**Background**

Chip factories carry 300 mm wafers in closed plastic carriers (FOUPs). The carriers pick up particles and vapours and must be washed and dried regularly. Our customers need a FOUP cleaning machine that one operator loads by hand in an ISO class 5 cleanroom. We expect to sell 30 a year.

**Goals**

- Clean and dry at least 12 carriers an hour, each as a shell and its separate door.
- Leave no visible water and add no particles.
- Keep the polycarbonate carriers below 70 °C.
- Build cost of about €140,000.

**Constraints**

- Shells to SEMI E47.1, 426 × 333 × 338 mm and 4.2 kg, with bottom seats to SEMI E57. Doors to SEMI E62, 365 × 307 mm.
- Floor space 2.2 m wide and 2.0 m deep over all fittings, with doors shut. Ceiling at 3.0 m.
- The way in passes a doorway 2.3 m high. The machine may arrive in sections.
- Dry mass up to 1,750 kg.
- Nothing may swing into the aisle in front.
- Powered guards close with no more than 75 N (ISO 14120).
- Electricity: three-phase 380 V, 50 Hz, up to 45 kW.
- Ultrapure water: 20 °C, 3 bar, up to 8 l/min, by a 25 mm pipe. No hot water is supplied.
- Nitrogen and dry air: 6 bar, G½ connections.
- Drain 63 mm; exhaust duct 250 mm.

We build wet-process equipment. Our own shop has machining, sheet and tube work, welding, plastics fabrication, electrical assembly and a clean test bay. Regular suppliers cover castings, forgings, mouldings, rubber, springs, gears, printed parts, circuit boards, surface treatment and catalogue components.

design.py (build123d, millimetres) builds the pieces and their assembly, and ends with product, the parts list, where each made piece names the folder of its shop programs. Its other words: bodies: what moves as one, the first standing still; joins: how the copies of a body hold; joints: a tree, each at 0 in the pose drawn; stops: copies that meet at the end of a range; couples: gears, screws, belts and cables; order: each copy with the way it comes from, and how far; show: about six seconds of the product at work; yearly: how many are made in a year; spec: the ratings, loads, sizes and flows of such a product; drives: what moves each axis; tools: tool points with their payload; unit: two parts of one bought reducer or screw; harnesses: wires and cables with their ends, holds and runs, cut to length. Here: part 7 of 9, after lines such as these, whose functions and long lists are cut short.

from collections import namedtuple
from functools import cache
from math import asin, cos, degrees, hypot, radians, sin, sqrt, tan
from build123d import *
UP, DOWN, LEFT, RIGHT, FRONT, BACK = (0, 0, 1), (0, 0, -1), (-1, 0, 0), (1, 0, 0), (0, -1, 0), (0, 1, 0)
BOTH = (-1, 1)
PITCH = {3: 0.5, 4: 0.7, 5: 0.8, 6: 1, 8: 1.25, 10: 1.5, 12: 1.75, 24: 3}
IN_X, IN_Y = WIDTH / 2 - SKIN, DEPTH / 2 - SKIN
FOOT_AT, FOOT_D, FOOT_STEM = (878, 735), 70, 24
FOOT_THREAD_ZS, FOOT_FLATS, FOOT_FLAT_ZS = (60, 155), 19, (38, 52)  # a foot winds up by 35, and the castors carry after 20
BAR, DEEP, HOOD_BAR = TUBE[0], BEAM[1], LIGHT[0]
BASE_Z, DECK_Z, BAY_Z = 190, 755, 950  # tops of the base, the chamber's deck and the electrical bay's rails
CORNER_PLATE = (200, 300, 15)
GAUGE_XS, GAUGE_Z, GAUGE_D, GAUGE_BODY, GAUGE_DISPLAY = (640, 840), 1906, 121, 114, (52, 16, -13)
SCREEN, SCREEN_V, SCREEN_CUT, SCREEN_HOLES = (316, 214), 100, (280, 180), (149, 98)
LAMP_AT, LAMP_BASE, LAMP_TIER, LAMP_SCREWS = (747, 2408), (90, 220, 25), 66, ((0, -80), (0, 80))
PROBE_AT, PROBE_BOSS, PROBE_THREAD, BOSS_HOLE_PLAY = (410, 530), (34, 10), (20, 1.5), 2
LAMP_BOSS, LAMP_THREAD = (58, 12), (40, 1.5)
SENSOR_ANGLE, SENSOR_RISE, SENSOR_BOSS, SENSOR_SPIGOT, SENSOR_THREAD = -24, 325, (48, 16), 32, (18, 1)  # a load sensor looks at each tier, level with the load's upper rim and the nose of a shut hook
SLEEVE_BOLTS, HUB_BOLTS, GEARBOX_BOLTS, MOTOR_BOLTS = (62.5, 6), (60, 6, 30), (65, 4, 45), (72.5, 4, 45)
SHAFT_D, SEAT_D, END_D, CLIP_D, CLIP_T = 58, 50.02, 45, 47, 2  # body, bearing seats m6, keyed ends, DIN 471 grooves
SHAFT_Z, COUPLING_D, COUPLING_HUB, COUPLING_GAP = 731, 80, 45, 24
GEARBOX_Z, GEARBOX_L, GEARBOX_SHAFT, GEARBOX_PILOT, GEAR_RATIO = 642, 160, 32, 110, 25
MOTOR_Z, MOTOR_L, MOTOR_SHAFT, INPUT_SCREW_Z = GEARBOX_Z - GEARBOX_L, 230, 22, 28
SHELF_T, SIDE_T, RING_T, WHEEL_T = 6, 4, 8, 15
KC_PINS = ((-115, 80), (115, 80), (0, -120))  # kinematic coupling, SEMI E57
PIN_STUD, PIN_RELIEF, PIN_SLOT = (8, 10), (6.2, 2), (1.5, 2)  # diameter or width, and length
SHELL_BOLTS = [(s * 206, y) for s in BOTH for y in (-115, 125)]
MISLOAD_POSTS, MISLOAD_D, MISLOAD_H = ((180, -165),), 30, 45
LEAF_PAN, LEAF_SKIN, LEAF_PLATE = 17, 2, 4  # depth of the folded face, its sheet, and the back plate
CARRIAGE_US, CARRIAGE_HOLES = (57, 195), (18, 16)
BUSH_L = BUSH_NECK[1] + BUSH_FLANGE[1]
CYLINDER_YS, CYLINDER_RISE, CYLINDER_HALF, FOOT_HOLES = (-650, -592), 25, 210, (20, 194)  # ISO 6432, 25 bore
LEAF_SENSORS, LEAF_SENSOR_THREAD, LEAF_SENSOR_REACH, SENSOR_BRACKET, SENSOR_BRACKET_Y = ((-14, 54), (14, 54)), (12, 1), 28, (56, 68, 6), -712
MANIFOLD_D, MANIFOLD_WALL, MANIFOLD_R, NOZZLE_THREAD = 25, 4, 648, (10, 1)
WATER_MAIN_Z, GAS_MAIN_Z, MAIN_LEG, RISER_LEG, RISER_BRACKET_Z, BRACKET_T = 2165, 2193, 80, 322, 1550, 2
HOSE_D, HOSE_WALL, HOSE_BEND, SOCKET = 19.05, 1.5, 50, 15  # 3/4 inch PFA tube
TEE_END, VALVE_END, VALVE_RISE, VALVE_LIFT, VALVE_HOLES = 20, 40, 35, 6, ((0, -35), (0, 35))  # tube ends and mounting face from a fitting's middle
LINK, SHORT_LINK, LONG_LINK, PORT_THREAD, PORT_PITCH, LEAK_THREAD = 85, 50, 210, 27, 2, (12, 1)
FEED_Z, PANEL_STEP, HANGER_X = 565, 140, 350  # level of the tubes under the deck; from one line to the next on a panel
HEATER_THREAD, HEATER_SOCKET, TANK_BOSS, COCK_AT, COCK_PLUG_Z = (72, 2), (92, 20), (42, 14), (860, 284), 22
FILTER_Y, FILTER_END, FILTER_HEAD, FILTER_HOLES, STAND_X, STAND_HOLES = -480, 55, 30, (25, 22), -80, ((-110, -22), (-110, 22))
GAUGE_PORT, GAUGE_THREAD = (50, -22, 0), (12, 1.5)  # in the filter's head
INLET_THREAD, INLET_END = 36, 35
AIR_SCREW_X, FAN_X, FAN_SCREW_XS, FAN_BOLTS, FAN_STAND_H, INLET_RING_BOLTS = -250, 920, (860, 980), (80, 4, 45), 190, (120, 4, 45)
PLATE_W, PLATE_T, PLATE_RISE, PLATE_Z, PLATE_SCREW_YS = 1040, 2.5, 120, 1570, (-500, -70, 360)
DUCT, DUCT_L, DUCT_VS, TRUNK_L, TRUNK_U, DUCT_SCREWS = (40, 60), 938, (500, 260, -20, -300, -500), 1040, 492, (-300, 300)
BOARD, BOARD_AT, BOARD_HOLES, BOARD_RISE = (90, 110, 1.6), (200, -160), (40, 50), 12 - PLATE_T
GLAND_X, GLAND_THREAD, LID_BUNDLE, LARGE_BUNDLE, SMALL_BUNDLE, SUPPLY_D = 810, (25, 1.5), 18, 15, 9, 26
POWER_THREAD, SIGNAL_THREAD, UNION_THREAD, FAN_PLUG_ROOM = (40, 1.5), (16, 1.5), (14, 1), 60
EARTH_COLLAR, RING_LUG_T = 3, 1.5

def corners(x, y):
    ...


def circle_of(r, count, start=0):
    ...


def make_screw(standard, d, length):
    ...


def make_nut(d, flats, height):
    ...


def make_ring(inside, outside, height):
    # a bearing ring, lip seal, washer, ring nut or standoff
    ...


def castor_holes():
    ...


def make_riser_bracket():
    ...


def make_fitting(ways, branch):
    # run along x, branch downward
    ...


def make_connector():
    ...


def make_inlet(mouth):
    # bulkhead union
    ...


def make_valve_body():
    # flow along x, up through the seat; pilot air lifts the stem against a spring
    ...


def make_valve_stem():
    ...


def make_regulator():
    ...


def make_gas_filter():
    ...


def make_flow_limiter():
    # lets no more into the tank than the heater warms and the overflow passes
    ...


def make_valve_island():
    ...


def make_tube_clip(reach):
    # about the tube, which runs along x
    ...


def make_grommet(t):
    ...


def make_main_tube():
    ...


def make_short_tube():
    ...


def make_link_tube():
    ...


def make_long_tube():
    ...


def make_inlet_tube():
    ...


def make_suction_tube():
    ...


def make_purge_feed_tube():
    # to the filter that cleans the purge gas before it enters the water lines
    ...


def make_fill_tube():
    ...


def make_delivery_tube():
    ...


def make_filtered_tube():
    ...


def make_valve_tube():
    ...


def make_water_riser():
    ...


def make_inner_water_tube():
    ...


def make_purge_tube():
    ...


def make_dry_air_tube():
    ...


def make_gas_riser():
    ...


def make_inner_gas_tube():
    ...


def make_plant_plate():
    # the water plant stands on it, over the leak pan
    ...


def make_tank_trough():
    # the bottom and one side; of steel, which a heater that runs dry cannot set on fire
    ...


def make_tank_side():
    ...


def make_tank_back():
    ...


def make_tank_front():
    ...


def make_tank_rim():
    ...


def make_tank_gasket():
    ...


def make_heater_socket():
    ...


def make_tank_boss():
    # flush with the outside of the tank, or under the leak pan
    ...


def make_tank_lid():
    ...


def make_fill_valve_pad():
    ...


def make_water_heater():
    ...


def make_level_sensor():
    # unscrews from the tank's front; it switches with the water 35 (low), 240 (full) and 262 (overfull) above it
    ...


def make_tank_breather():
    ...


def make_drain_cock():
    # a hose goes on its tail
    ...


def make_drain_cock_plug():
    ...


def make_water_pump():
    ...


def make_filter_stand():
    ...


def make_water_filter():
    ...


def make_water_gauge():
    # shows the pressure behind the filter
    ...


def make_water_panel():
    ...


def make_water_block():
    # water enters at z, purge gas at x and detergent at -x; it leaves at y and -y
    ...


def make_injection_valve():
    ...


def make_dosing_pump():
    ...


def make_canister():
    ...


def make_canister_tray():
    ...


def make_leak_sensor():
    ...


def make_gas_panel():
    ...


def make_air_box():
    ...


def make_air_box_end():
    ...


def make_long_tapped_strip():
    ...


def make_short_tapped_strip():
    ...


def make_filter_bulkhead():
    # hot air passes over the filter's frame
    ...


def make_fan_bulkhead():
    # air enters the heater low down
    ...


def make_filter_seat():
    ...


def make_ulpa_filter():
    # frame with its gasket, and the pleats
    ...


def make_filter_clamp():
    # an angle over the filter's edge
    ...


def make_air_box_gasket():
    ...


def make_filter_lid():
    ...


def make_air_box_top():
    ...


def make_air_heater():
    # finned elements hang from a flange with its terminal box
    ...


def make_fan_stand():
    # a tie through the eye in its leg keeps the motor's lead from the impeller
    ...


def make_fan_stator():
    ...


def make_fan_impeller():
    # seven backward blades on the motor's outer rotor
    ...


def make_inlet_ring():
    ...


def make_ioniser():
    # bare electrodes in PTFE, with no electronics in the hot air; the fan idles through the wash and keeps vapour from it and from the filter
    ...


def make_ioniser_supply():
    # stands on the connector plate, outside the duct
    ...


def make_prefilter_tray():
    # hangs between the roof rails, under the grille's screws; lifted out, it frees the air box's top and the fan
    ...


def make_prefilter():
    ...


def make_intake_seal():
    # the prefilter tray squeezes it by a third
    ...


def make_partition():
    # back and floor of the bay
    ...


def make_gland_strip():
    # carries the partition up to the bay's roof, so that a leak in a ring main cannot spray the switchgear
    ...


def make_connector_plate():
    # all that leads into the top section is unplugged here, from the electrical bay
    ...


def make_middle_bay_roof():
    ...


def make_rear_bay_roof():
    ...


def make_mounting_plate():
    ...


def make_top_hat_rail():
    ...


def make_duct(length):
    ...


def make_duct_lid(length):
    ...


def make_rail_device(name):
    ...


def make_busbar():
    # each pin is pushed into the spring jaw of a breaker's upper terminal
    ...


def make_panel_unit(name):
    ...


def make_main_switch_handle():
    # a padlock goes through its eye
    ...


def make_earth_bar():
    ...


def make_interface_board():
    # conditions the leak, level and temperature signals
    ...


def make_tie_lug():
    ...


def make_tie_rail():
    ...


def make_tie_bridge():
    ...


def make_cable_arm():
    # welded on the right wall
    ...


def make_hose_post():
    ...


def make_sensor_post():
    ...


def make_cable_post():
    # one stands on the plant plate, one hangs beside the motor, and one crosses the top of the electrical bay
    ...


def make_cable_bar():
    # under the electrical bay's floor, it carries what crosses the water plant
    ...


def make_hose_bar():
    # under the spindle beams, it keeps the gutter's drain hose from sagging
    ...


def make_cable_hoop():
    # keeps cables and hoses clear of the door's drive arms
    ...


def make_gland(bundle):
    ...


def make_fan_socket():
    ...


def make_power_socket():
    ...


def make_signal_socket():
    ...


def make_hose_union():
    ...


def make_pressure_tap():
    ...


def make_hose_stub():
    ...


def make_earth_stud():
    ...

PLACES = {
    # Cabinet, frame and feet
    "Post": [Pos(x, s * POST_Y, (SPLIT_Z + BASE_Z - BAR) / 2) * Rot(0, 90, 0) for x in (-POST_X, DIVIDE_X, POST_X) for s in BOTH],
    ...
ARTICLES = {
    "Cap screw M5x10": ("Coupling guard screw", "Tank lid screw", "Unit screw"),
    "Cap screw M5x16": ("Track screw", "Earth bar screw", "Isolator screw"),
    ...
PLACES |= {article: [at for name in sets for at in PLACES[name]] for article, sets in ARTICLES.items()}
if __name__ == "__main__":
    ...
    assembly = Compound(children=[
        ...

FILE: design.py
        *[at * make_fitting((LEFT, RIGHT), MANIFOLD_D) for at in PLACES["Manifold tee"]],  # Manifold tee
        *[at * make_fitting((RIGHT,), MANIFOLD_D) for at in PLACES["Manifold elbow"]],  # Manifold elbow
        *[at * make_fitting((LEFT, RIGHT), HOSE_D) for at in PLACES["Gas tee"]],  # Gas tee
        *[at * make_main_tube() for at in PLACES["Main tube"]],  # Main tube
        *[at * make_short_tube() for at in PLACES["Short tube"]],  # Short tube
        *[at * make_link_tube() for at in PLACES["Link tube"]],  # Link tube
        *[at * make_long_tube() for at in PLACES["Long tube"]],  # Long tube
        *[at * make_inlet_tube() for at in PLACES["Inlet tube"]],  # Inlet tube
        *[at * make_suction_tube() for at in PLACES["Suction tube"]],  # Suction tube
        *[at * make_purge_feed_tube() for at in PLACES["Purge feed tube"]],  # Purge feed tube
        *[at * make_fill_tube() for at in PLACES["Fill tube"]],  # Fill tube
        *[at * make_delivery_tube() for at in PLACES["Delivery tube"]],  # Delivery tube
        *[at * make_filtered_tube() for at in PLACES["Filtered tube"]],  # Filtered tube
        *[at * make_valve_tube() for at in PLACES["Valve tube"]],  # Valve tube
        *[at * make_water_riser() for at in PLACES["Water riser"]],  # Water riser
        *[at * make_inner_water_tube() for at in PLACES["Inner water tube"]],  # Inner water tube
        *[at * make_purge_tube() for at in PLACES["Purge tube"]],  # Purge tube
        *[at * make_dry_air_tube() for at in PLACES["Dry air tube"]],  # Dry air tube
        *[at * make_gas_riser() for at in PLACES["Gas riser"]],  # Gas riser
        *[at * make_inner_gas_tube() for at in PLACES["Inner gas tube"]],  # Inner gas tube
        *[at * make_tube_clip(DECK_Z - BAR - FEED_Z + 7) for at in PLACES["Tube hanger"]],  # Tube hanger
        *[at * make_riser_bracket() for at in PLACES["Riser bracket"]],  # Riser bracket
        *[at * make_grommet(BRACKET_T) for at in PLACES["Pipe grommet"]],  # Pipe grommet
        *[at * make_inlet(25) for at in PLACES["Water inlet"]],  # Water inlet
        *[at * make_inlet(20.955) for at in PLACES["Gas inlet"]],  # Gas inlet
        *[at * make_nut(INLET_THREAD, 46, 8) for at in PLACES["Inlet nut"]],  # Inlet nut
        *[at * make_valve_body() for at in PLACES["Valve body"]],  # Valve body
        *[at * make_valve_stem() for at in PLACES["Valve stem"]],  # Valve stem
        *[at * make_screw("ISO4762", 6, 16) for at in PLACES["Cap screw M6x16"]],  # Cap screw M6x16
        *[at * make_regulator() for at in PLACES["Regulator"]],  # Regulator
        *[at * make_gas_filter() for at in PLACES["Gas filter"]],  # Gas filter
        *[at * make_flow_limiter() for at in PLACES["Flow limiter"]],  # Flow limiter
        *[at * make_gas_panel() for at in PLACES["Gas panel"]],  # Gas panel
        *[at * make_valve_island() for at in PLACES["Valve island"]],  # Valve island
        *[at * make_screw("ISO4762", 5, 30) for at in PLACES["Island screw"]],  # Island screw
        *[at * make_plant_plate() for at in PLACES["Plant plate"]],  # Plant plate
        *[at * make_tank_trough() for at in PLACES["Tank trough"]],  # Tank trough
        *[at * make_tank_side() for at in PLACES["Tank side"]],  # Tank side
        *[at * make_tank_back() for at in PLACES["Tank back"]],  # Tank back
        *[at * make_tank_front() for at in PLACES["Tank front"]],  # Tank front
        *[at * make_tank_rim() for at in PLACES["Tank rim"]],  # Tank rim
        *[at * make_tank_gasket() for at in PLACES["Tank gasket"]],  # Tank gasket
        *[at * make_heater_socket() for at in PLACES["Heater socket"]],  # Heater socket
        *[at * make_tank_boss() for at in PLACES["Tank boss"]],  # Tank boss
        *[at * make_tank_lid() for at in PLACES["Tank lid"]],  # Tank lid
        *[at * make_fill_valve_pad() for at in PLACES["Fill valve pad"]],  # Fill valve pad
        *[at * make_connector() for at in PLACES["Male connector"]],  # Male connector
        *[at * make_connector() for at in PLACES["Overflow check valve"]],  # Overflow check valve
        *[at * make_water_heater() for at in PLACES["Water heater"]],  # Water heater
        *[at * make_level_sensor() for at in PLACES["Level sensor"]],  # Level sensor
        *[at * make_tank_breather() for at in PLACES["Tank breather"]],  # Tank breather
        *[at * make_drain_cock() for at in PLACES["Drain cock"]],  # Drain cock
        *[at * make_drain_cock_plug() for at in PLACES["Drain cock plug"]],  # Drain cock plug
        *[at * make_water_pump() for at in PLACES["Water pump"]],  # Water pump
        *[at * make_filter_stand() for at in PLACES["Filter stand"]],  # Filter stand
        *[at * make_water_filter() for at in PLACES["Water filter"]],  # Water filter
        *[at * make_water_gauge() for at in PLACES["Water gauge"]],  # Water gauge
        *[at * make_water_panel() for at in PLACES["Water panel"]],  # Water panel
        *[at * make_water_block() for at in PLACES["Water block"]],  # Water block
        *[at * make_screw("ISO4762", 6, 80) for at in PLACES["Water block screw"]],  # Water block screw
        *[at * make_connector() for at in PLACES["Check valve"]],  # Check valve
        *[at * make_injection_valve() for at in PLACES["Injection valve"]],  # Injection valve
        *[at * make_dosing_pump() for at in PLACES["Dosing pump"]],  # Dosing pump
        *[at * make_canister_tray() for at in PLACES["Canister tray"]],  # Canister tray
        *[at * make_canister() for at in PLACES["Canister"]],  # Canister
        *[at * make_leak_sensor() for at in PLACES["Leak sensor"]],  # Leak sensor
        *[at * make_air_box() for at in PLACES["Air box"]],  # Air box
        *[at * make_air_box_end() for at in PLACES["Air box end"]],  # Air box end
        *[at * make_long_tapped_strip() for at in PLACES["Long tapped strip"]],  # Long tapped strip
        *[at * make_short_tapped_strip() for at in PLACES["Short tapped strip"]],  # Short tapped strip
        *[at * make_filter_bulkhead() for at in PLACES["Filter bulkhead"]],  # Filter bulkhead
        *[at * make_fan_bulkhead() for at in PLACES["Fan bulkhead"]],  # Fan bulkhead
        *[at * make_filter_seat() for at in PLACES["Filter seat"]],  # Filter seat
        *[at * make_ulpa_filter() for at in PLACES["ULPA filter"]],  # ULPA filter
        *[at * make_screw("ROD", 8, 180) for at in PLACES["Filter stud"]],  # Filter stud
        *[at * make_filter_clamp() for at in PLACES["Filter clamp"]],  # Filter clamp
        *[at * make_nut(8, 13, 6.8) for at in PLACES["Filter nut"]],  # Filter nut
        *[at * make_air_box_gasket() for at in PLACES["Air box gasket"]],  # Air box gasket
        *[at * make_filter_lid() for at in PLACES["Filter lid"]],  # Filter lid
        *[at * make_air_box_top() for at in PLACES["Air box top"]],  # Air box top
        *[at * make_air_heater() for at in PLACES["Air heater"]],  # Air heater
        *[at * make_fan_stand() for at in PLACES["Fan stand"]],  # Fan stand
        *[at * make_fan_stator() for at in PLACES["Fan stator"]],  # Fan stator
        *[at * make_fan_impeller() for at in PLACES["Fan impeller"]],  # Fan impeller
        *[at * make_screw("ISO4762", 6, 12) for at in PLACES["Fan screw"]],  # Fan screw
        *[at * make_inlet_ring() for at in PLACES["Inlet ring"]],  # Inlet ring
        *[at * make_ioniser() for at in PLACES["Ioniser"]],  # Ioniser
        *[at * make_ioniser_supply() for at in PLACES["Ioniser supply"]],  # Ioniser supply
        *[at * make_screw("ISO7380", 4, 8) for at in PLACES["Button screw M4x8"]],  # Button screw M4x8
        *[at * make_prefilter_tray() for at in PLACES["Prefilter tray"]],  # Prefilter tray
        *[at * make_prefilter() for at in PLACES["Prefilter"]],  # Prefilter
        *[at * make_intake_seal() for at in PLACES["Intake seal"]],  # Intake seal
        *[at * make_partition() for at in PLACES["Partition"]],  # Partition
        *[at * make_gland_strip() for at in PLACES["Gland strip"]],  # Gland strip
        *[at * make_connector_plate() for at in PLACES["Connector plate"]],  # Connector plate
        *[at * make_middle_bay_roof() for at in PLACES["Middle bay roof"]],  # Middle bay roof
        *[at * make_rear_bay_roof() for at in PLACES["Rear bay roof"]],  # Rear bay roof
        *[at * make_mounting_plate() for at in PLACES["Mounting plate"]],  # Mounting plate
        *[at * make_top_hat_rail() for at in PLACES["Top-hat rail"]],  # Top-hat rail
        *[at * make_duct(DUCT_L) for at in PLACES["Wiring duct"]],  # Wiring duct
        *[at * make_duct(TRUNK_L) for at in PLACES["Wiring trunk"]],  # Wiring trunk
        *[at * make_duct_lid(DUCT_L) for at in PLACES["Wiring duct lid"]],  # Wiring duct lid
        *[at * make_duct_lid(TRUNK_L) for at in PLACES["Wiring trunk lid"]],  # Wiring trunk lid
        *[at * make_earth_bar() for at in PLACES["Earth bar"]],  # Earth bar
        *[at * make_ring(3, 4.2, BOARD_RISE + PLATE_T) for at in PLACES["Board standoff"]],  # Board standoff
        *[at * make_interface_board() for at in PLACES["Interface board"]],  # Interface board
        *[at * make_screw("ISO7045", 3, 6) for at in PLACES["Board screw"]],  # Board screw
        *[at * make_rail_device("Residual current breaker") for at in PLACES["Residual current breaker"]],  # Residual current breaker
        *[at * make_rail_device("Power breaker") for at in PLACES["Power breaker"]],  # Power breaker
        *[at * make_rail_device("Drive breaker") for at in PLACES["Drive breaker"]],  # Drive breaker
        *[at * make_rail_device("Control breaker") for at in PLACES["Control breaker"]],  # Control breaker
        *[at * make_rail_device("Power supply") for at in PLACES["Power supply"]],  # Power supply
        *[at * make_rail_device("Heater contactor") for at in PLACES["Heater contactor"]],  # Heater contactor
        *[at * make_rail_device("Drive contactor") for at in PLACES["Drive contactor"]],  # Drive contactor
        *[at * make_rail_device("Temperature limiter") for at in PLACES["Temperature limiter"]],  # Temperature limiter
        *[at * make_rail_device("Safety relay") for at in PLACES["Safety relay"]],  # Safety relay
        *[at * make_rail_device("PLC") for at in PLACES["PLC"]],  # PLC
        *[at * make_rail_device("PLC module") for at in PLACES["PLC module"]],  # PLC module
        *[at * make_rail_device("Signal terminals") for at in PLACES["Signal terminals"]],  # Signal terminals
        *[at * make_rail_device("Power terminals") for at in PLACES["Power terminals"]],  # Power terminals
        *[at * make_panel_unit("Main breaker") for at in PLACES["Main breaker"]],  # Main breaker
        *[at * make_main_switch_handle() for at in PLACES["Main switch handle"]],  # Main switch handle
        *[at * make_panel_unit("Solid-state relay") for at in PLACES["Solid-state relay"]],  # Solid-state relay
        *[at * make_panel_unit("Servo drive") for at in PLACES["Servo drive"]],  # Servo drive
        *[at * make_panel_unit("Line filter") for at in PLACES["Line filter"]],  # Line filter
        *[at * make_busbar() for at in PLACES["Busbar"]],  # Busbar
        *[at * make_tie_lug() for at in PLACES["Tie lug"]],  # Tie lug
        *[at * make_tie_rail() for at in PLACES["Tie rail"]],  # Tie rail
        *[at * make_tie_bridge() for at in PLACES["Tie bridge"]],  # Tie bridge
        *[at * make_cable_arm() for at in PLACES["Cable arm"]],  # Cable arm
        *[at * make_hose_post() for at in PLACES["Hose post"]],  # Hose post
        *[at * make_sensor_post() for at in PLACES["Sensor post"]],  # Sensor post
        *[at * make_cable_post() for at in PLACES["Cable post"]],  # Cable post
        *[at * make_cable_bar() for at in PLACES["Cable bar"]],  # Cable bar
        *[at * make_hose_bar() for at in PLACES["Hose bar"]],  # Hose bar
        *[at * make_cable_hoop() for at in PLACES["Cable hoop"]],  # Cable hoop
        *[at * make_gland(LARGE_BUNDLE) for at in PLACES["Large gland"]],  # Large gland
        *[at * make_gland(SMALL_BUNDLE) for at in PLACES["Small gland"]],  # Small gland
        *[at * make_gland(LID_BUNDLE) for at in PLACES["Lid gland"]],  # Lid gland
        *[at * make_nut(GLAND_THREAD[0], 30, 5) for at in PLACES["Gland nut"]],  # Gland nut
        *[at * make_fan_socket() for at in PLACES["Fan socket"]],  # Fan socket
        *[at * make_power_socket() for at in PLACES["Power socket"]],  # Power socket
        *[at * make_signal_socket() for at in PLACES["Lamp socket"]],  # Lamp socket
        *[at * make_signal_socket() for at in PLACES["Ioniser socket"]],  # Ioniser socket
        *[at * make_hose_union() for at in PLACES["Hose union"]],  # Hose union
        *[at * make_pressure_tap() for at in PLACES["Pressure tap"]],  # Pressure tap
        *[at * make_hose_stub() for at in PLACES["Hose stub"]],  # Hose stub
        *[at * make_earth_stud() for at in PLACES["Earth stud"]],  # Earth stud
        *[at * make_nut(6, 10, 5.2) for at in PLACES["Earth nut"]],  # Earth nut
    ])


# ---- The product

S304, S316, ALUMINIUM, GALVANISED = "stainless steel 304", "stainless steel 316L", "aluminium 6061-T6", "galvanised steel DX51D"
SKIN_PP, EPDM = "PP V0", "rubber EPDM"
STEEL, WHITE, GREY, BLACK, NATURAL = "stainless steel", "#f6f6f6 plastic", "#dadada plastic", "#1e1e1e plastic", "#ece8dc plastic"
DEVICE_GREY, PEEK_TAN, RED, GREEN = "#b4b8bc plastic", "#c2b290 plastic", "#c4202c plastic", "#5cb848 plastic"


def made(material, finish=STEEL, **more):
    return {"material": material, "finish": finish, **more}


def bought(what, material, finish=STEEL, grams=None, **more):
    return {"bought": what, "material": material, "finish": finish, **({"grams": grams} if grams else {}), **more}


def screw(standard, d, length, finish=STEEL):
    return bought(f"{standard} {'' if standard == 'TAPPING' else 'M'}{d}x{length}", "stainless steel 316", finish)


def locked_screw(standard, d, length):
    return bought(f"{standard} M{d}x{length} with locking patch", "stainless steel 316", threads=thread(True, d, PITCH[d], (0, -length)))


def washer_screw(d, length, locked=False):
    return bought(f"socket cap screw M{d}x{length} with captive large washer" + " and locking patch" * locked, "stainless steel 316", threads=thread(True, d, PITCH[d], (0, -length)))


def thread(male, d, pitch, zs, points=((0, 0),)):
    return [{"male": male, "d": d, "pitch": pitch, "from": [x, y, zs[0]], "to": [x, y, zs[1]]} for x, y in points]


def tapped(d, zs, points):
    return thread(False, d, PITCH[d], zs, points)


def side_thread(d, pitch, mouth, way, depth):
    return [{"male": False, "d": d, "pitch": pitch, "from": list(mouth), "to": [a + depth * b for a, b in zip(mouth, way)]}]


PIECES = {
    # Cabinet, frame and feet
    "Post": made(S304),
    "Long rail": made(S304),
    "Sill rail": made(S304),
    "Head rail": made(S304),
    "Short rail": made(S304),
    "Side rail": made(S304),
    "Upper side rail": made(S304),
    "Partition rail": made(S304),
    "Left deck beam": made(S304),
    "Right deck beam": made(S304),
    "Spindle beam": made(S304),
    "Beam sleeve": made(S304),
    "Bearer": made(S304),
    "Joist": made(S304),
    "Corner plate": made(S304, threads=thread(False, FOOT_STEM, 3, (-CORNER_PLATE[2] / 2, CORNER_PLATE[2] / 2), [(FOOT_AT[0] - IN_X, FOOT_AT[1] - IN_Y)]) + tapped(8, (-CORNER_PLATE[2] / 2, CORNER_PLATE[2] / 2), castor_holes())),
    "Leak pan": made(S304),
    "Skid": made(S304),
    "Gas skid": made(S304),
    "Levelling foot": bought("levelling foot 70, M24x120, 15 kN", S304, threads=thread(True, FOOT_STEM, 3, FOOT_THREAD_ZS)),
    "Foot nut": bought("ISO4035 M24", S304),
    "Castor fork": bought("swivel castor 65, 500 kg", "mild steel S235", "black paint"),
    "Castor wheel": bought("swivel castor 65, 500 kg", "PA6", BLACK),
    "Hood post": made(S304),
    "Lifting socket": made(S304),
    "Hood long rail": made(S304),
    "Hood top rail": made(S304),
    "Hood side rail": made(S304),
    "Hood foot rail": made(S304),
    "Air rail": made(S304),
    "Roof rail": made(S304),
    "Hood bolt": screw("ISO4762", 8, 50),
    "Access tube": made(S304),
    # Skin, covers, side doors and controls
    "Front wall": made(SKIN_PP, WHITE),
    "Rear wall": made(SKIN_PP, WHITE),
    "Left wall": made(SKIN_PP, WHITE),
    "Right wall": made(SKIN_PP, WHITE),
    "Cleat": made(SKIN_PP, WHITE),
    "Cleat pin": bought("shoulder screw ISO 7379 8x30 M6", "stainless steel 316", threads=thread(True, 6, 1, (0, -11))),
    "Wall screw": washer_screw(6, 25),
    "Hood cleat": made(SKIN_PP, WHITE),
    "Hood front wall": made(SKIN_PP, WHITE),
    "Hood rear wall": made(SKIN_PP, WHITE),
    "Hood side wall": made(SKIN_PP, WHITE),
    "Long band": made(SKIN_PP, "#2c4688 plastic"),
    "Side band": made(SKIN_PP, "#2c4688 plastic"),
    "Roof": made(SKIN_PP, WHITE),
    "Roof cover": made("aluminium 5052-H32", "#f6f6f6 paint"),
    "Intake grille": made("aluminium 5052-H32", "#f6f6f6 paint"),
    "Button screw M5x12": screw("ISO7380", 5, 12),
    "Jamb": made(SKIN_PP, WHITE),
    "Sill": made(SKIN_PP, WHITE),
    "Light curtain sender": bought("safety light curtain sender, 29 beams at 40, 24 V 3 W", ALUMINIUM, "black paint", 1300),
    "Light curtain receiver": bought("safety light curtain receiver, 29 beams at 40, 24 V 4 W", ALUMINIUM, "black paint", 1300),
    "Tapping screw": screw("TAPPING", 4.2, 9.5),
    "Recess cheek": made(SKIN_PP, WHITE),
    "Recess head": made(SKIN_PP, WHITE),
    "Recess sill": made(SKIN_PP, WHITE),
    "Control panel": made("aluminium 5052-H32", "#3a6e98 paint"),
    "Panel screw": screw("TAPPING", 4.2, 16),
    "Touch screen": bought("operator touch screen 12 inch, 24 V 15 W", "PC-ABS", "#262626 plastic", 1900, threads=tapped(4, (0, 5.5), corners(*SCREEN_HOLES))),
    "Green button body": bought("push button switch 22 mm, green, 24 V", "PA6", GREEN, 40, threads=thread(True, 22, 1, (0, -18))),
    "Green button": bought("push button switch 22 mm, green, 24 V", "PC", GREEN),
    "Red button body": bought("push button switch 22 mm, red, 24 V", "PA6", RED, 40, threads=thread(True, 22, 1, (0, -18))),
    "Red button": bought("push button switch 22 mm, red, 24 V", "PC", RED),
    "Stop button body": bought("emergency stop switch 22 mm, latching, 2 NC, 24 V", "PA6", RED, 50, threads=thread(True, 22, 1, (0, -18))),
    "Stop mushroom": bought("emergency stop switch 22 mm, latching, 2 NC, 24 V", "PC", RED),
    "Selector body": bought("selector switch 22 mm, two positions with detent, 24 V", "zinc", "chrome", 60, threads=thread(True, 22, 1, (0, -18))),
    "Selector knob": bought("selector switch 22 mm, two positions with detent, 24 V", "PA6", BLACK),
    "Switch nut": bought("panel nut M22x1", "PA6", BLACK, threads=thread(False, 22, 1, (0, 6))),
    "Gauge": bought("digital differential pressure gauge 0-500 Pa, 24 V 2 W", "ABS", "#626262 plastic", 350, threads=thread(True, GAUGE_BODY, 2, (0, -28))),
    "Gauge display": bought("digital differential pressure gauge 0-500 Pa, 24 V 2 W", "PC", "#70202a plastic"),
    "Gauge nut": bought("gauge ring nut M114x2", "ABS", BLACK, threads=thread(False, GAUGE_BODY, 2, (0, 10))),
    "Lamp base": bought("wall-mounted signal lamp, three tiers with buzzer, 24 V 5 W", "ABS", BLACK, 300, threads=tapped(5, (0, 12), LAMP_SCREWS)),
    "Red lens": bought("wall-mounted signal lamp, three tiers with buzzer, 24 V 5 W", "PC", RED, 70),
    "Yellow lens": bought("wall-mounted signal lamp, three tiers with buzzer, 24 V 5 W", "PC", "#d8c234 plastic", 70),
    "Green lens": bought("wall-mounted signal lamp, three tiers with buzzer, 24 V 5 W", "PC", "#7cc432 plastic", 70),
    "Lamp screw": screw("ISO4762", 5, 20),
    "Lower cover": made(SKIN_PP, GREY),
    "Side cover": made(SKIN_PP, GREY),
    "Cover stop": made(SKIN_PP, WHITE),
    "Cover magnet": bought("press-in pot magnet 25x5 with barbed shell, 60 N", "stainless steel 430"),
    "Strike disc": bought("barbed press-in strike disc 25x3 for a magnetic catch", "stainless steel 430"),
    "Recessed pull": bought("snap-in recessed pull 108x48", "ABS", BLACK),
    "Front side door": made(SKIN_PP, GREY),
    "Rear side door": made(SKIN_PP, GREY),
    "Hinge wall half": bought("surface hinge 65x65", "PA6-GF30", BLACK),
    "Hinge door half": bought("surface hinge 65x65", "PA6-GF30", BLACK),
    "Hinge screw": screw("ISO10642", 5, 16, "blackened steel"),
    "Filter fan": bought("snap-in filter fan 145 with finger guard, 24 V 6 W, 60 m3/h", "ABS V0", "#443e3a plastic", 550),
    "Door stop bar": made(SKIN_PP, WHITE),
    "Swing stop": made(SKIN_PP, WHITE),
    "Guard lock": bought("magnetic guard lock with coded safety switch, 500 N, 30 N without current, 24 V 6 W", "PA6-GF30", RED, 400),
    "Guard lock screw": screw("TAPPING", 4.2, 13),
    "Guard armature": bought("coded armature plate for a magnetic guard lock", "stainless steel 430"),
    "Cable port": bought("membrane cable grommet 63", EPDM, "black rubber"),
    "Supply port": bought("membrane cable grommet 63, pierced by its cable", EPDM, "black rubber"),
    "Isolator": bought("enclosed load-break switch for flush mounting, 4-pole, 100 A, lockable, with earth terminal", "PA6-GF30 V0", "#e8c820 plastic", 900),
    "Isolator handle": bought("enclosed load-break switch for flush mounting, 4-pole, 100 A, lockable, with earth terminal", "PA6-GF30 V0", RED),
    # Chamber, drain and exhaust
    "Bowl wall": made(S316),
    "Bowl floor": made(S316),
    "Throat side": made(S316),
    "Throat sill": made(S316),
    "Bowl rim": made(S316),
    "Manifold ring": made(S316),
    "Lid gasket": made(EPDM, "black rubber"),
    "Door frame": made(S316),
    "Door seal": bought("inflatable seal 16x12, endless, 1.5 bar", EPDM, "grey rubber", 600),
    "Pedestal foot": made(S316),
    "Pedestal": made(S316),
    "Pedestal flange": made(S316),
    "Pedestal washer": bought("ISO7089 M12", S304),
    "Pedestal bolt": screw("ISO4017", 12, 130),
    "Bowl foot": made(S316),
    "Cap screw M8x16": locked_screw("ISO4762", 8, 16),
    "Baffle post": made(S316),
    "Baffle": made(S316),
    "Hexagon screw M6x12": screw("ISO4017", 6, 12),
    "Chamber lid": made(S316),
    "Lifting lug": made(S316),
    "Cap screw M6x12": screw("ISO4762", 6, 12),
    "Air neck": made(S316),
    "Neck flange": made(S316),
    "Neck gasket": made("foam", "grey rubber"),
    "Outlet tube": made(S316),
    "Outflow trough": made(S316),
    "Outflow back": made(S316),
    "Outflow front": made(S316),
    "Outflow top": made(S316),
    "Outflow leg": made(S316),
    "Probe boss": made(S316),
    "Resistivity probe": bought("resistivity sensor 0-18 Mohm cm, M20x1.5, 24 V 1 W", "PVDF", NATURAL, 120, threads=thread(True, *PROBE_THREAD, (0, -10))),
    "Sensor boss": made(S316),
    "Load sensor": bought("laser distance sensor IP69K, 4-20 mA, with sealing collar, M18x1, 24 V 1 W", S316, grams=80, threads=thread(True, *SENSOR_THREAD, (-SENSOR_BOSS[1], 0))),
    "Gas port": made(S316),
    "Lower stack": made("PP", DEVICE_GREY),
    "Upper stack": made(SKIN_PP, DEVICE_GREY),
    "Duct socket": bought("flexible duct socket 250 with centre stop", EPDM, "black rubber"),
    "Expansion socket": bought("push-fit expansion socket 250 with sealing lip", EPDM, "black rubber"),
    "Duct clamp": bought("worm-drive hose clip DIN 3017, 250-270 x 12", S304),
    "Drain stub": made(S316),
    "Drain trap": bought("bottle trap d63 with compression ends", "PP", DEVICE_GREY),
    "Drain pipe": made("PP", DEVICE_GREY),
    "Lamp boss": made(S316),
    "Chamber lamp": bought("LED tank lamp IP69K with sealing collar, M40x1.5, 24 V 8 W", S316, WHITE, 250, threads=thread(True, *LAMP_THREAD, (0, -LAMP_BOSS[1]))),
    "Air probe": bought("Pt100 air temperature sensor with sealing collar, M20x1.5", S316, threads=thread(True, *PROBE_THREAD, (0, -PROBE_BOSS[1]))),
    # Spindle and drive
    "Base plate": made(S316),
    "Base O-ring": bought("ORING 300x4", EPDM, "black rubber"),
    "Housing O-ring": bought("ORING 148x3", EPDM, "black rubber"),
    "Base screw": screw("ISO4762", 10, 40),
    "Spindle housing": made(S316),
    "Housing flange": made(S316),
    "Shaft": made(S316),
    "Coupling key": bought("parallel key DIN 6885 A 14x9x36", "steel C45", "steel"),
    "Hub key": bought("parallel key DIN 6885 A 14x9x56", "stainless steel 316"),
    "Circlip": bought("circlip DIN 471 50x2", "stainless spring steel 301", flexible=True),
    "Lower bearing inner": bought("self-aligning ball bearing 1310, 50x110x27", "bearing steel 100Cr6", grams=450),
    "Lower bearing outer": bought("self-aligning ball bearing 1310, 50x110x27", "bearing steel 100Cr6", grams=750),
    "Upper bearing inner": bought("stainless deep-groove ball bearing 6210-2RS, 50x90x20, greased for life", "stainless steel 440C", grams=170),
    "Upper bearing outer": bought("stainless deep-groove ball bearing 6210-2RS, 50x90x20, greased for life", "stainless steel 440C", grams=280),
    "Lower sleeve": made(S304),
    "Upper sleeve": made(S316),
    "Bearing washer": bought("wave spring washer 79x89x0.5 for a ball bearing, free height 4, 300 N at 2", "stainless spring steel 301"),
    "Seal retainer": made(S316),
    "Retainer screw": screw("ISO4762", 6, 55),
    "Lower seal": bought("shaft seal 45x65x8", "rubber FKM", "black rubber"),
    "Inner seal": bought("shaft seal 50x68x8", "rubber FKM", "black rubber"),
    "Top seal": bought("shaft seal 50x72x8", "rubber FKM", "black rubber"),
    "Rotor hub": made(S316),
    "Splash cap": made(S316),
    "Cap screw M10x35": locked_screw("ISO4762", 10, 35),
    "Rotor cap": made(S316),
    "Cap screw": locked_screw("ISO4762", 12, 40),
    "Lantern": made(ALUMINIUM, "aluminium"),
    "Lantern screw": locked_screw("ISO4762", 8, 40),
    "Coupling guard": made(S304),
    "Cap screw M5x10": screw("ISO4762", 5, 10),
    "Upper coupling hub": bought("jaw coupling size 38, bores 45 and 32, 325 N m", "steel C45", "blackened steel", threads=[{"male": False, "d": 8, "pitch": 1.25, "from": [0, -COUPLING_D / 2, -COUPLING_HUB / 2], "to": [0, -END_D / 2, -COUPLING_HUB / 2]}]),
    "Lower coupling hub": bought("jaw coupling size 38, bores 45 and 32, 325 N m", "steel C45", "blackened steel", threads=[{"male": False, "d": 8, "pitch": 1.25, "from": [0, -COUPLING_D / 2, -COUPLING_HUB / 2], "to": [0, -GEARBOX_SHAFT / 2, -COUPLING_HUB / 2]}]),
    "Coupling spider": bought("jaw coupling size 38, bores 45 and 32, 325 N m", "rubber PU", RED),
    "Coupling set screw": locked_screw("ISO4026", 8, 16),
    "Gearbox case": bought("planetary gearbox size 115, 25:1, 260 N m", "steel C45", "dark grey paint", 6200, threads=tapped(8, (-GEARBOX_L, 18 - GEARBOX_L), circle_of(*MOTOR_BOLTS))),
    "Gearbox output": bought("planetary gearbox size 115, 25:1, 260 N m", "steel C45", "steel", 1800),
    "Gearbox input": bought("planetary gearbox size 115, 25:1, 260 N m", "steel C45", "steel", 700, threads=[{"male": False, "d": 6, "pitch": 1, "from": [0, 25, INPUT_SCREW_Z], "to": [0, MOTOR_SHAFT / 2, INPUT_SCREW_Z]}]),
    "Input set screw": locked_screw("ISO4026", 6, 12),
    "Cap screw M8x25": locked_screw("ISO4762", 8, 25),
    "Motor case": bought("high-inertia servo motor 130, 380 V 2000 W, 3000 rpm, 6.4 N m, spring brake, absolute encoder", ALUMINIUM, "black paint", 10500),
    "Motor shaft": bought("high-inertia servo motor 130, 380 V 2000 W, 3000 rpm, 6.4 N m, spring brake, absolute encoder", "steel C45", "steel", 1000),
    "Vibration sensor": bought("vibration sensor 4-20 mA, M8, 24 V 0.5 W", S304, grams=90, threads=thread(True, 8, 1.25, (0, -7))),
    # Rotor and its load
    "Rotor wheel": made(S316),
    "Bottom ring": made(S316),
    "Tie rod": made(S316),
    "Hexagon screw M8x25": locked_screw("ISO4017", 8, 25),
    "Wheel screw": locked_screw("hexagon screw DIN 933", 6, 22),
    "Ring screw": locked_screw("hexagon screw DIN 933", 6, 14),
    "Shell shelf": made(S316, threads=tapped(8, (0, -SHELF_T), KC_PINS) + tapped(6, (0, -SHELF_T), [*SHELL_BOLTS, *MISLOAD_POSTS])),
    "Shell side": made(S316),
    "Door shelf": made(S316),
    "Door side": made(S316),
    "Coupling pin": made("PEEK", PEEK_TAN, threads=thread(True, PIN_STUD[0], PITCH[PIN_STUD[0]], (-PIN_RELIEF[1], -PIN_STUD[1]))),
    "Misload post": made("UHMW-PE", NATURAL),
    "Misload screw": washer_screw(6, 50, locked=True),
    "Bumper": made("UHMW-PE", NATURAL),
    "Bumper screw": screw("ISO4017", 6, 16),
    "Door guide": made("UHMW-PE", NATURAL),
    "Door guide screw": washer_screw(6, 16, locked=True),
    "Lip block": made(S316),
    "Hook": made("PEEK", PEEK_TAN),
    "Hook washer": bought("wave spring washer 8.4x16x0.2, free height 1.4, 30 N at 0.5", "stainless spring steel 301"),
    "Hook screw": bought("shoulder screw ISO 7379 8x12 M6 with locking patch", "stainless steel 316", threads=thread(True, 6, 1, (0, -11))),
    "FOUP shell": bought("FOUP shell for 300 mm wafers", "PC", "#c98a3c plastic", 4200, prop=True),
    "FOUP door": bought("FOUP door", "PC", "#50545a plastic", 1200, prop=True),
    # Loading door
    "Leaf face": made(S316, "#dedede paint"),
    "Leaf back": made(S316),
    "Leaf bar": made(S316),
    "Leaf standoff": bought("flanged weld standoff M4, 10x15", S316, threads=thread(False, 4, 0.7, (LEAF_PAN - LEAF_SKIN, 0))),
    "Leaf screw": screw("ISO10642", 4, 12),
    "Pane": made("PC", "#484b50 plastic"),
    "Pane gasket": made(EPDM, "black rubber"),
    "Meeting seal": made("foam", "grey rubber"),
    "Door track": bought("linear guide size 20, rail 1240 with four carriages, wipers and grease nipples", "stainless steel 440C"),
    "Cap screw M5x16": screw("ISO4762", 5, 16),
    "Carriage": bought("linear guide size 20, rail 1240 with four carriages, wipers and grease nipples", "stainless steel 440C", grams=300, threads=tapped(5, (30, 21), corners(*CARRIAGE_HOLES))),
    "Leaf hanger": made(S304),
    "Carriage screw": locked_screw("ISO7380", 5, 16),
    "Hanger screw": locked_screw("ISO7380", 6, 20),
    "Drive arm": made(S304),
    "Drive pad": made(S316),
    "Door cylinder": bought("pneumatic cylinder ISO 6432 25x350, cushioned, with two reed switches", S304, grams=560, threads=[t for s in BOTH for t in thread(True, 22, 1.5, (s * CYLINDER_HALF, s * (CYLINDER_HALF + 22)))]),
    "Door rod": bought("pneumatic cylinder ISO 6432 25x350, cushioned, with two reed switches", S304, grams=290, threads=thread(True, 10, 1.25, (CYLINDER_HALF + 28, CYLINDER_HALF + 49))),
    "Rod bush": made(S316, threads=thread(False, 10, 1.25, (0, BUSH_L))),
    "Cylinder foot": bought("foot bracket ISO 6432 size 25", S304),
    "Cylinder nut": bought("mounting nut M22x1.5", S304, threads=thread(False, 22, 1.5, (0, 11))),
    "Lock cylinder": bought("stopper cylinder 20x20, spring extended, with reed switch", ALUMINIUM, "aluminium"),
    "Lock pin": bought("stopper cylinder 20x20, spring extended, with reed switch", S304),
    "Lock screw": screw("ISO4762", 5, 55),
    "Sensor bracket": made(S316),
    "Leaf sensor": bought("inductive safety sensor M12x1 with lock nut, range 4, clocked, PL e, 24 V 0.5 W", S316, grams=40, threads=thread(True, *LEAF_SENSOR_THREAD, (0, -LEAF_SENSOR_REACH))),
    "Leaf guide": made("acetal (POM)", NATURAL),
    "Leaf guide screw": washer_screw(8, 55),
    "Door gutter": made(S304),
    # Manifolds, water plant and gas panel
    "Water manifold": made(S316),
    "Offset water manifold": made(S316),
    "Gas manifold": made(S316),
    "Inner manifold": made(S316),
    "Manifold cap": made(S316),
    "Weep cap": made(S316),
    "Manifold stay": made(S316),
    "Straight nozzle": bought("full-cone nozzle 30 degrees, 0.25 l/min at 3 bar, M10x1", "PVDF", NATURAL, threads=thread(True, *NOZZLE_THREAD, (0, -6))),
    "Angled nozzle": bought("angled full-cone nozzle 30 degrees, 0.25 l/min at 3 bar, M10x1", "PVDF", NATURAL, threads=thread(True, *NOZZLE_THREAD, (0, -6))),
    "Jet nozzle": bought("gas jet nozzle 0.5, 12 l/min at 6 bar, M10x1", "PVDF", NATURAL, threads=thread(True, *NOZZLE_THREAD, (0, -6))),
    "Inner nozzle": bought("wide full-cone nozzle 120 degrees, 0.25 l/min at 3 bar, M10x1", "PVDF", NATURAL, threads=thread(True, *NOZZLE_THREAD, (0, -6))),
    "Manifold tee": bought("compression tee 3/4 x 25 x 3/4", "PFA", NATURAL),
    "Manifold elbow": bought("compression elbow 3/4 x 25", "PFA", NATURAL),
    "Gas tee": bought("compression tee 3/4", "PFA", NATURAL),
    "Main tube": made("PFA", NATURAL, flexible=True),
    "Short tube": made("PFA", NATURAL, flexible=True),
    "Link tube": made("PFA", NATURAL, flexible=True),
    "Long tube": made("PFA", NATURAL, flexible=True),
    "Inlet tube": made("PFA", NATURAL, flexible=True),
    "Suction tube": made("PFA", NATURAL, flexible=True),
    "Purge feed tube": made("PFA", NATURAL, flexible=True),
    "Fill tube": made("PFA", NATURAL, flexible=True),
    "Delivery tube": made("PFA", NATURAL, flexible=True),
    "Filtered tube": made("PFA", NATURAL, flexible=True),
    "Valve tube": made("PFA", NATURAL, flexible=True),
    "Water riser": made("PFA", NATURAL, flexible=True),
    "Inner water tube": made("PFA", NATURAL, flexible=True),
    "Purge tube": made("PFA", NATURAL, flexible=True),
    "Dry air tube": made("PFA", NATURAL, flexible=True),
    "Gas riser": made("PFA", NATURAL, flexible=True),
    "Inner gas tube": made("PFA", NATURAL, flexible=True),
    "Tube hanger": bought("snap-in pipe clip 19 on an M8 hanger rod", "PP", DEVICE_GREY, 60, threads=thread(True, 8, 1.25, (DECK_Z - BAR - FEED_Z - 20, DECK_Z - BAR - FEED_Z + 7))),
    "Riser bracket": made(S316),
    "Pipe grommet": bought("pipe grommet 19 x 26, groove 2", EPDM, "black rubber"),
    "Water inlet": bought("bulkhead union, d25 pipe to 3/4 tube", "PVDF", NATURAL, threads=thread(True, INLET_THREAD, 2, (0, -24))),
    "Gas inlet": bought("bulkhead union, G1/2 to 3/4 tube", S316, threads=thread(True, INLET_THREAD, 2, (0, -24)) + thread(False, 20.955, 1.814, (25, 7))),
    "Inlet nut": bought("bulkhead nut M36x2", "PVDF", NATURAL, threads=thread(False, INLET_THREAD, 2, (0, 8))),
    "Valve body": bought("air-operated valve 3/4 with spring-closed actuator", "PFA", NATURAL, 650),
    "Valve stem": bought("air-operated valve 3/4 with spring-closed actuator", "PTFE", WHITE),
    "Cap screw M6x16": screw("ISO4762", 6, 16),
    "Regulator": bought("pressure regulator 3/4, 0.5 to 7 bar, with gauge and auxiliary port", S316, grams=1300),
    "Gas filter": bought("in-line gas filter 3 nm, 1000 l/min", S316, grams=1200),
    "Flow limiter": bought("in-line constant-flow limiter 6 l/min, 1 to 8 bar, for 3/4 tube", "PVDF", NATURAL),
    "Gas panel": made(S304),
    "Valve island": bought("solenoid valve island, 12 stations, four with regulator plates, D-sub 25, 24 V 12 W", ALUMINIUM, DEVICE_GREY, 1900),

    "Island screw": screw("ISO4762", 5, 30),
    "Plant plate": made(S304),
    "Tank trough": made(S316),
    "Tank side": made(S316),
    "Tank back": made(S316),
    "Tank front": made(S316),
    "Tank rim": made(S316),
    "Tank gasket": made(EPDM, "black rubber"),
    "Heater socket": made(S316),
    "Tank boss": made(S316),
    "Tank lid": made(S316),
    "Fill valve pad": made(S316),
    "Male connector": bought("male connector M27x2 to 3/4 tube, with O-ring", "PFA", NATURAL, threads=thread(True, PORT_THREAD, PORT_PITCH, (0, -10))),
    "Overflow check valve": bought("screw-in diaphragm check valve M27x2 to 3/4 tube, opening at 200 Pa", "PFA", NATURAL, threads=thread(True, PORT_THREAD, PORT_PITCH, (0, -10))),
    "Water heater": bought("immersion heater 380 V 18000 W, electropolished sheaths with cold ends, M72x2, with thermostat and thermal cut-out", S316, grams=4500, threads=thread(True, *HEATER_THREAD, (0, -HEATER_SOCKET[1]))),
    "Level sensor": bought("three-point hydrostatic level switch with Pt100, M27x2, 24 V", "PVDF", NATURAL, threads=thread(True, PORT_THREAD, PORT_PITCH, (0, -TANK_BOSS[1]))),
    "Tank breather": bought("tank vent filter 0.2 um, M27x2", "PP", WHITE, 60, threads=thread(True, PORT_THREAD, PORT_PITCH, (0, -TANK_BOSS[1]))),
    "Drain cock": bought("quarter-turn plug cock M27x2 with hose tail", "PVDF", NATURAL, threads=thread(True, PORT_THREAD, PORT_PITCH, (0, -TANK_BOSS[1]))),
    "Drain cock plug": bought("quarter-turn plug cock M27x2 with hose tail", "PTFE", RED),
    "Water pump": bought("air-operated diaphragm pump, 60 l/min, 6 bar", "PTFE", WHITE, 8000),
    "Filter stand": made(S304),
    "Water filter": bought("10-inch filter housing with 0.1 um cartridge", "PP", NATURAL, 1600, threads=tapped(6, (FILTER_HEAD, FILTER_HEAD - 12), corners(*FILTER_HOLES)) + side_thread(*GAUGE_THREAD, GAUGE_PORT, LEFT, 12)),
    "Water gauge": bought("dial pressure gauge 50, 0 to 6 bar, M12x1.5 at the back", S316, grams=130, threads=thread(True, *GAUGE_THREAD, (0, -10))),
    "Water panel": made(S304),
    "Water block": made(S316),
    "Water block screw": screw("ISO4762", 6, 80),
    "Check valve": bought("screw-in check valve M27x2 to 3/4 tube", "PFA", NATURAL, threads=thread(True, PORT_THREAD, PORT_PITCH, (0, -10))),
    "Injection valve": bought("angled injection valve M12 for 6x4 hose", "PVDF", NATURAL, threads=thread(True, 12, 1.75, (0, -10))),
    "Dosing pump": bought("solenoid dosing pump 2 l/h, 7 bar, 24 V 15 W", "PP", "#2a62a8 plastic", 1800),
    "Canister tray": made(S304),
    "Canister": bought("detergent canister 5 l with suction cap", "HDPE", NATURAL, 300),
    "Leak sensor": bought("optical leak sensor M12x1, 24 V 0.5 W", "PFA", BLACK, threads=thread(True, *LEAK_THREAD, (0, -30))),
    # Drying air unit, measured from the rotor's axis
    "Air box": made(S304),
    "Air box end": made(S304),
    "Long tapped strip": made(S304),
    "Short tapped strip": made(S304),
    "Filter bulkhead": made(S304),
    "Fan bulkhead": made(S304),
    "Filter seat": made(S304),
    "ULPA filter": bought("ULPA filter U15, 610x610x150, for 120 C, with gasket", ALUMINIUM, WHITE, 9000),
    "Filter stud": screw("ROD", 8, 180),
    "Filter clamp": made(S304),
    "Filter nut": bought("ISO4032 M8", "stainless steel 316"),
    "Air box gasket": made("silicone", "grey rubber"),
    "Filter lid": made(S304),
    "Air box top": made(S304),
    "Air heater": bought("finned duct heater 380 V 18000 W, with thermostat and thermal cut-out", S304, grams=16000),
    "Fan stand": made(S304),
    "Fan stator": bought("EC centrifugal fan 280 with external-rotor motor, 380 V 750 W, 3000 rpm", ALUMINIUM, "aluminium", 4500, threads=tapped(6, (0, 14), circle_of(*FAN_BOLTS))),
    "Fan impeller": bought("EC centrifugal fan 280 with external-rotor motor, 380 V 750 W, 3000 rpm", ALUMINIUM, "black paint", 3500),
    "Fan screw": locked_screw("ISO4762", 6, 12),
    "Inlet ring": bought("inlet ring for a 280 impeller", S304),
    "Ioniser": bought("shockless ioniser bar 480 for 150 C, with its high-voltage lead", "PTFE", WHITE, 600),
    "Ioniser supply": bought("high-voltage unit for an ioniser bar, 24 V 8 W", "PC V0", DEVICE_GREY, 350),
    "Button screw M4x8": screw("ISO7380", 4, 8),
    "Prefilter tray": made(S304),
    "Prefilter": bought("pleated panel filter G4, 440x740x40", "PP", WHITE, 900),
    "Intake seal": bought("self-adhesive sponge strip 20x36", "foam", "grey rubber"),
    # Electrical bay
    "Partition": made(GALVANISED, "zinc steel"),
    "Gland strip": made(S304),
    "Connector plate": made(S304),
    "Middle bay roof": made(S304),
    "Rear bay roof": made(S304),
    "Mounting plate": made(GALVANISED, "zinc steel"),
    "Top-hat rail": bought("top-hat rail EN 60715 35x7.5x600", GALVANISED, "zinc steel"),
    "Wiring duct": bought("slotted wiring duct 40x60x938", "PVC", DEVICE_GREY),
    "Wiring trunk": bought("slotted wiring duct 40x60x1040", "PVC", DEVICE_GREY),
    "Wiring duct lid": bought("snap-on duct lid 40x938", "PVC", DEVICE_GREY),
    "Wiring trunk lid": bought("snap-on duct lid 40x1040", "PVC", DEVICE_GREY),
    "Earth bar": bought("earth bar 20x10x240, eight M6 ways", "copper", "copper"),
    "Board standoff": {"bought": "STANDOFF M3x12"},
    "Interface board": made("FR4", "green plastic"),
    "Board screw": screw("ISO7045", 3, 6),
    "Residual current breaker": bought("residual current breaker, 4-pole, 100 A, 30 mA, type B", "PA6 V0", WHITE, 480),
    "Power breaker": bought("circuit breaker, 3-pole, C32", "PA6 V0", WHITE, 360),
    "Drive breaker": bought("circuit breaker, 3-pole, C10", "PA6 V0", WHITE, 360),
    "Control breaker": bought("circuit breaker, 2-pole, C4", "PA6 V0", WHITE, 240),
    "Power supply": bought("power supply 220 V to 24 V, 480 W, for top-hat rail", "PA6 V0", DEVICE_GREY, 1600),
    "Heater contactor": bought("contactor, 3-pole, 40 A, coil 24 V", "PA6 V0", DEVICE_GREY, 950),
    "Drive contactor": bought("contactor, 3-pole, 12 A, coil 24 V", "PA6 V0", DEVICE_GREY, 480),
    "Temperature limiter": bought("safety temperature limiter, 24 V 3 W", "PA6 V0", DEVICE_GREY, 180),
    "Safety relay": bought("safety relay with standstill monitor, 24 V 4 W", "PA6 V0", "#e8c820 plastic", 320),
    "PLC": bought("PLC with Ethernet, 14 inputs, 10 outputs, 24 V 12 W", "PA6 V0", "#50565e plastic", 500),
    "PLC module": bought("PLC module, 16 channels, 24 V 3 W", "PA6 V0", "#50565e plastic", 200),
    "Signal terminals": bought("three-level sensor terminal block, 16 ways of 1.5 mm2, with bridged 24 V and 0 V levels", "PA6 V0", DEVICE_GREY, 110),
    "Power terminals": bought("terminal block, 6 ways of 10 mm2", "PA6 V0", DEVICE_GREY, 180),
    "Main breaker": bought("moulded-case breaker and main switch, 4-pole, 100 A, lockable, with earth terminal", "PA6-GF30 V0", BLACK, 2000),
    "Main switch handle": bought("moulded-case breaker and main switch, 4-pole, 100 A, lockable, with earth terminal", "PA6-GF30 V0", RED),
    "Solid-state relay": bought("three-phase solid-state relay 40 A on its heat sink", ALUMINIUM, "black paint", 2400),
    "Servo drive": bought("servo drive for 2 kW, 380 V, with safe torque off and braking resistor", "PC-ABS V0", BLACK, 2700),
    "Line filter": bought("three-phase line filter 16 A", ALUMINIUM, "aluminium", 1000),
    "Busbar": bought("insulated plug-in busbar, 4-pole, 25 mm2, 100 A", "copper", DEVICE_GREY, 420),
    # What holds cables and hoses
    "Tie lug": made(S304),
    "Tie rail": made(S304),
    "Tie bridge": made(SKIN_PP, WHITE),
    "Cable arm": made(SKIN_PP, WHITE),
    "Hose post": made(S304),
    "Sensor post": made(S304),
    "Cable post": made(S304),
    "Cable bar": made(S304),
    "Hose bar": made(S304),
    "Cable hoop": made(S304),
    "Large gland": bought("cable gland M25x1.5, 11 to 17", "PA6 V0", BLACK, threads=thread(True, *GLAND_THREAD, (0, -9))),
    "Small gland": bought("cable gland M25x1.5, 6 to 11", "PA6 V0", BLACK, threads=thread(True, *GLAND_THREAD, (0, -9))),
    "Lid gland": bought("cable gland M25x1.5, 13 to 18", "PA6 V0", BLACK, threads=thread(True, *GLAND_THREAD, (0, -9))),
    "Gland nut": bought("lock nut M25x1.5", "brass C360", "nickel", threads=thread(False, *GLAND_THREAD, (0, 5))),
    "Fan socket": bought("panel socket M23, 6 poles, 630 V, M25x1.5", "zinc", "nickel", threads=thread(True, *GLAND_THREAD, (0, -12))),
    "Power socket": bought("panel socket M40, 6 poles, 630 V 50 A, with terminal hood, M40x1.5", "zinc", "nickel", 260, threads=thread(True, *POWER_THREAD, (0, -12))),
    "Lamp socket": bought("panel feed-through M12, 8 poles, M16x1.5", "zinc", "nickel", threads=thread(True, *SIGNAL_THREAD, (0, -10))),
    "Ioniser socket": bought("panel feed-through M12, 4 poles, M16x1.5", "zinc", "nickel", threads=thread(True, *SIGNAL_THREAD, (0, -10))),
    "Hose union": bought("push-in bulkhead union M14x1 for a 6 hose", S316, threads=thread(True, *UNION_THREAD, (0, -12))),
    "Pressure tap": bought("push-in fitting M5 for a 6 hose", S316, threads=thread(True, 5, PITCH[5], (0, -4))),
    "Hose stub": made(S316),
    "Earth stud": bought("earthing weld stud M6x16 with collar", S304, threads=thread(True, 6, PITCH[6], (EARTH_COLLAR, 16))),
    "Earth nut": bought("ISO4032 M6", "stainless steel 316"),
}


COPIES = {name: [f"{name}-{k + 1}" for k in range(len(places))] for name, places in PLACES.items()}
for article, sets in ARTICLES.items():
    unused = iter(COPIES[article])
    COPIES |= {name: [next(unused) for at in PLACES[name]] for name in sets}
BY_USE = {f"{name}-{k + 1}": copy for sets in ARTICLES.values() for name in sets for k, copy in enumerate(COPIES[name])}


def place_of(copy):
    name, _, number = copy.rpartition("-")
    return PLACES[name][int(number) - 1]


def spot_of(copy):
    return place_of(copy).position


def axis_of(copy):
    return tuple(round(v, 6) + 0 for v in place_of(copy).z_axis.direction)


def copies(*names, where=None):
    """Copies, given by piece, by their own name or in lists; where picks among them by their place."""
    found = [BY_USE.get(copy, copy) for name in names for copy in (name if isinstance(name, list) else COPIES.get(name, [name]))]
    return [copy for copy in found if not where or where(spot_of(copy))]


def share(k, count, *names):
    """The k-th of count equal shares of each piece's copies."""
    return [copy for name in names for n, copy in enumerate(copies(name)) if n * count // len(PLACES[name]) == k]


def join(how, these, those, count=1):
    """Joins each of these to the nearest of those."""
    these, those = (copies(*names) if isinstance(names, tuple) else copies(names) for names in (these, those))
    return [[a, b, how] for a in these for b in sorted(those, key=lambda b: (spot_of(a) - spot_of(b)).length)[:count]]


def piped(*line):
    """Tubes and fittings in a line; each fitting's nut squeezes a ferrule round its tube."""
    return [[a, b, "crimp"] for a, b in zip(copies(*line), copies(*line)[1:])]  # compression joints, which unscrew


def put(*names, way=1, travel=60):
    """Steps for each name in turn. They come from way, or along their own z (1) or against it (-1)."""
    steps = []
    for name in names:
        ways = {}
        for copy in copies(name):
            ways.setdefault(way if isinstance(way, tuple) else tuple(way * v for v in axis_of(copy)), []).append(copy)
        steps += [{"put": alike, "from": direction, "travel": travel} for direction, alike in ways.items()]
    return steps


def put_singly(*names, **how):
    return put(*copies(*names), **how)


def put_unit(*names, way=UP, travel=100):
    return [{"put": copies(*names), "from": way, "travel": travel}]


def group(name, first, steps, way=UP, travel=100, path=None):
    """Built aside, starting from first, and then put in."""
    return [{"group": name, "steps": [{"put": copies(first)}, *steps]}, {"put": ["@" + name], **({"path": path} if path else {"from": way, "travel": travel})}]


def joint(name, kind, copy, travel=None, way=None, base="frame", at=None, **more):
    """A joint that moves the body of its own name, along or about the z of one of its copies."""
    return {"name": name, "type": kind, "on": base, "moves": name, "at": at or spot_of(copy), "axis": way or axis_of(copy), **({"range": [0, travel]} if travel else {}), **more}


def stops(name, travel, *between):
    return [{"joint": name, "at": at, "between": list(between)} for at in (0, travel)]


def flow(medium, bar, valve, inlet, outlet):
    return {"of": medium, "bar": bar, "in": inlet.position, "out": outlet.position, "open": {valve: VALVE_LIFT}, "shut": {valve: 0}}


def numbered(names):
    return list(enumerate(names, 1))


LEAVES, LOCKS, SIDE_DOORS = numbered(["left leaf", "right leaf"]), numbered(["left lock", "right lock"]), numbered(["front side door", "rear side door"])
VALVES = numbered(["fill valve", "outer water valve", "inner water valve", "purge valve", "nitrogen valve", "dry air valve"])
COCKS = numbered(["tank drain cock", "pan drain cock"])
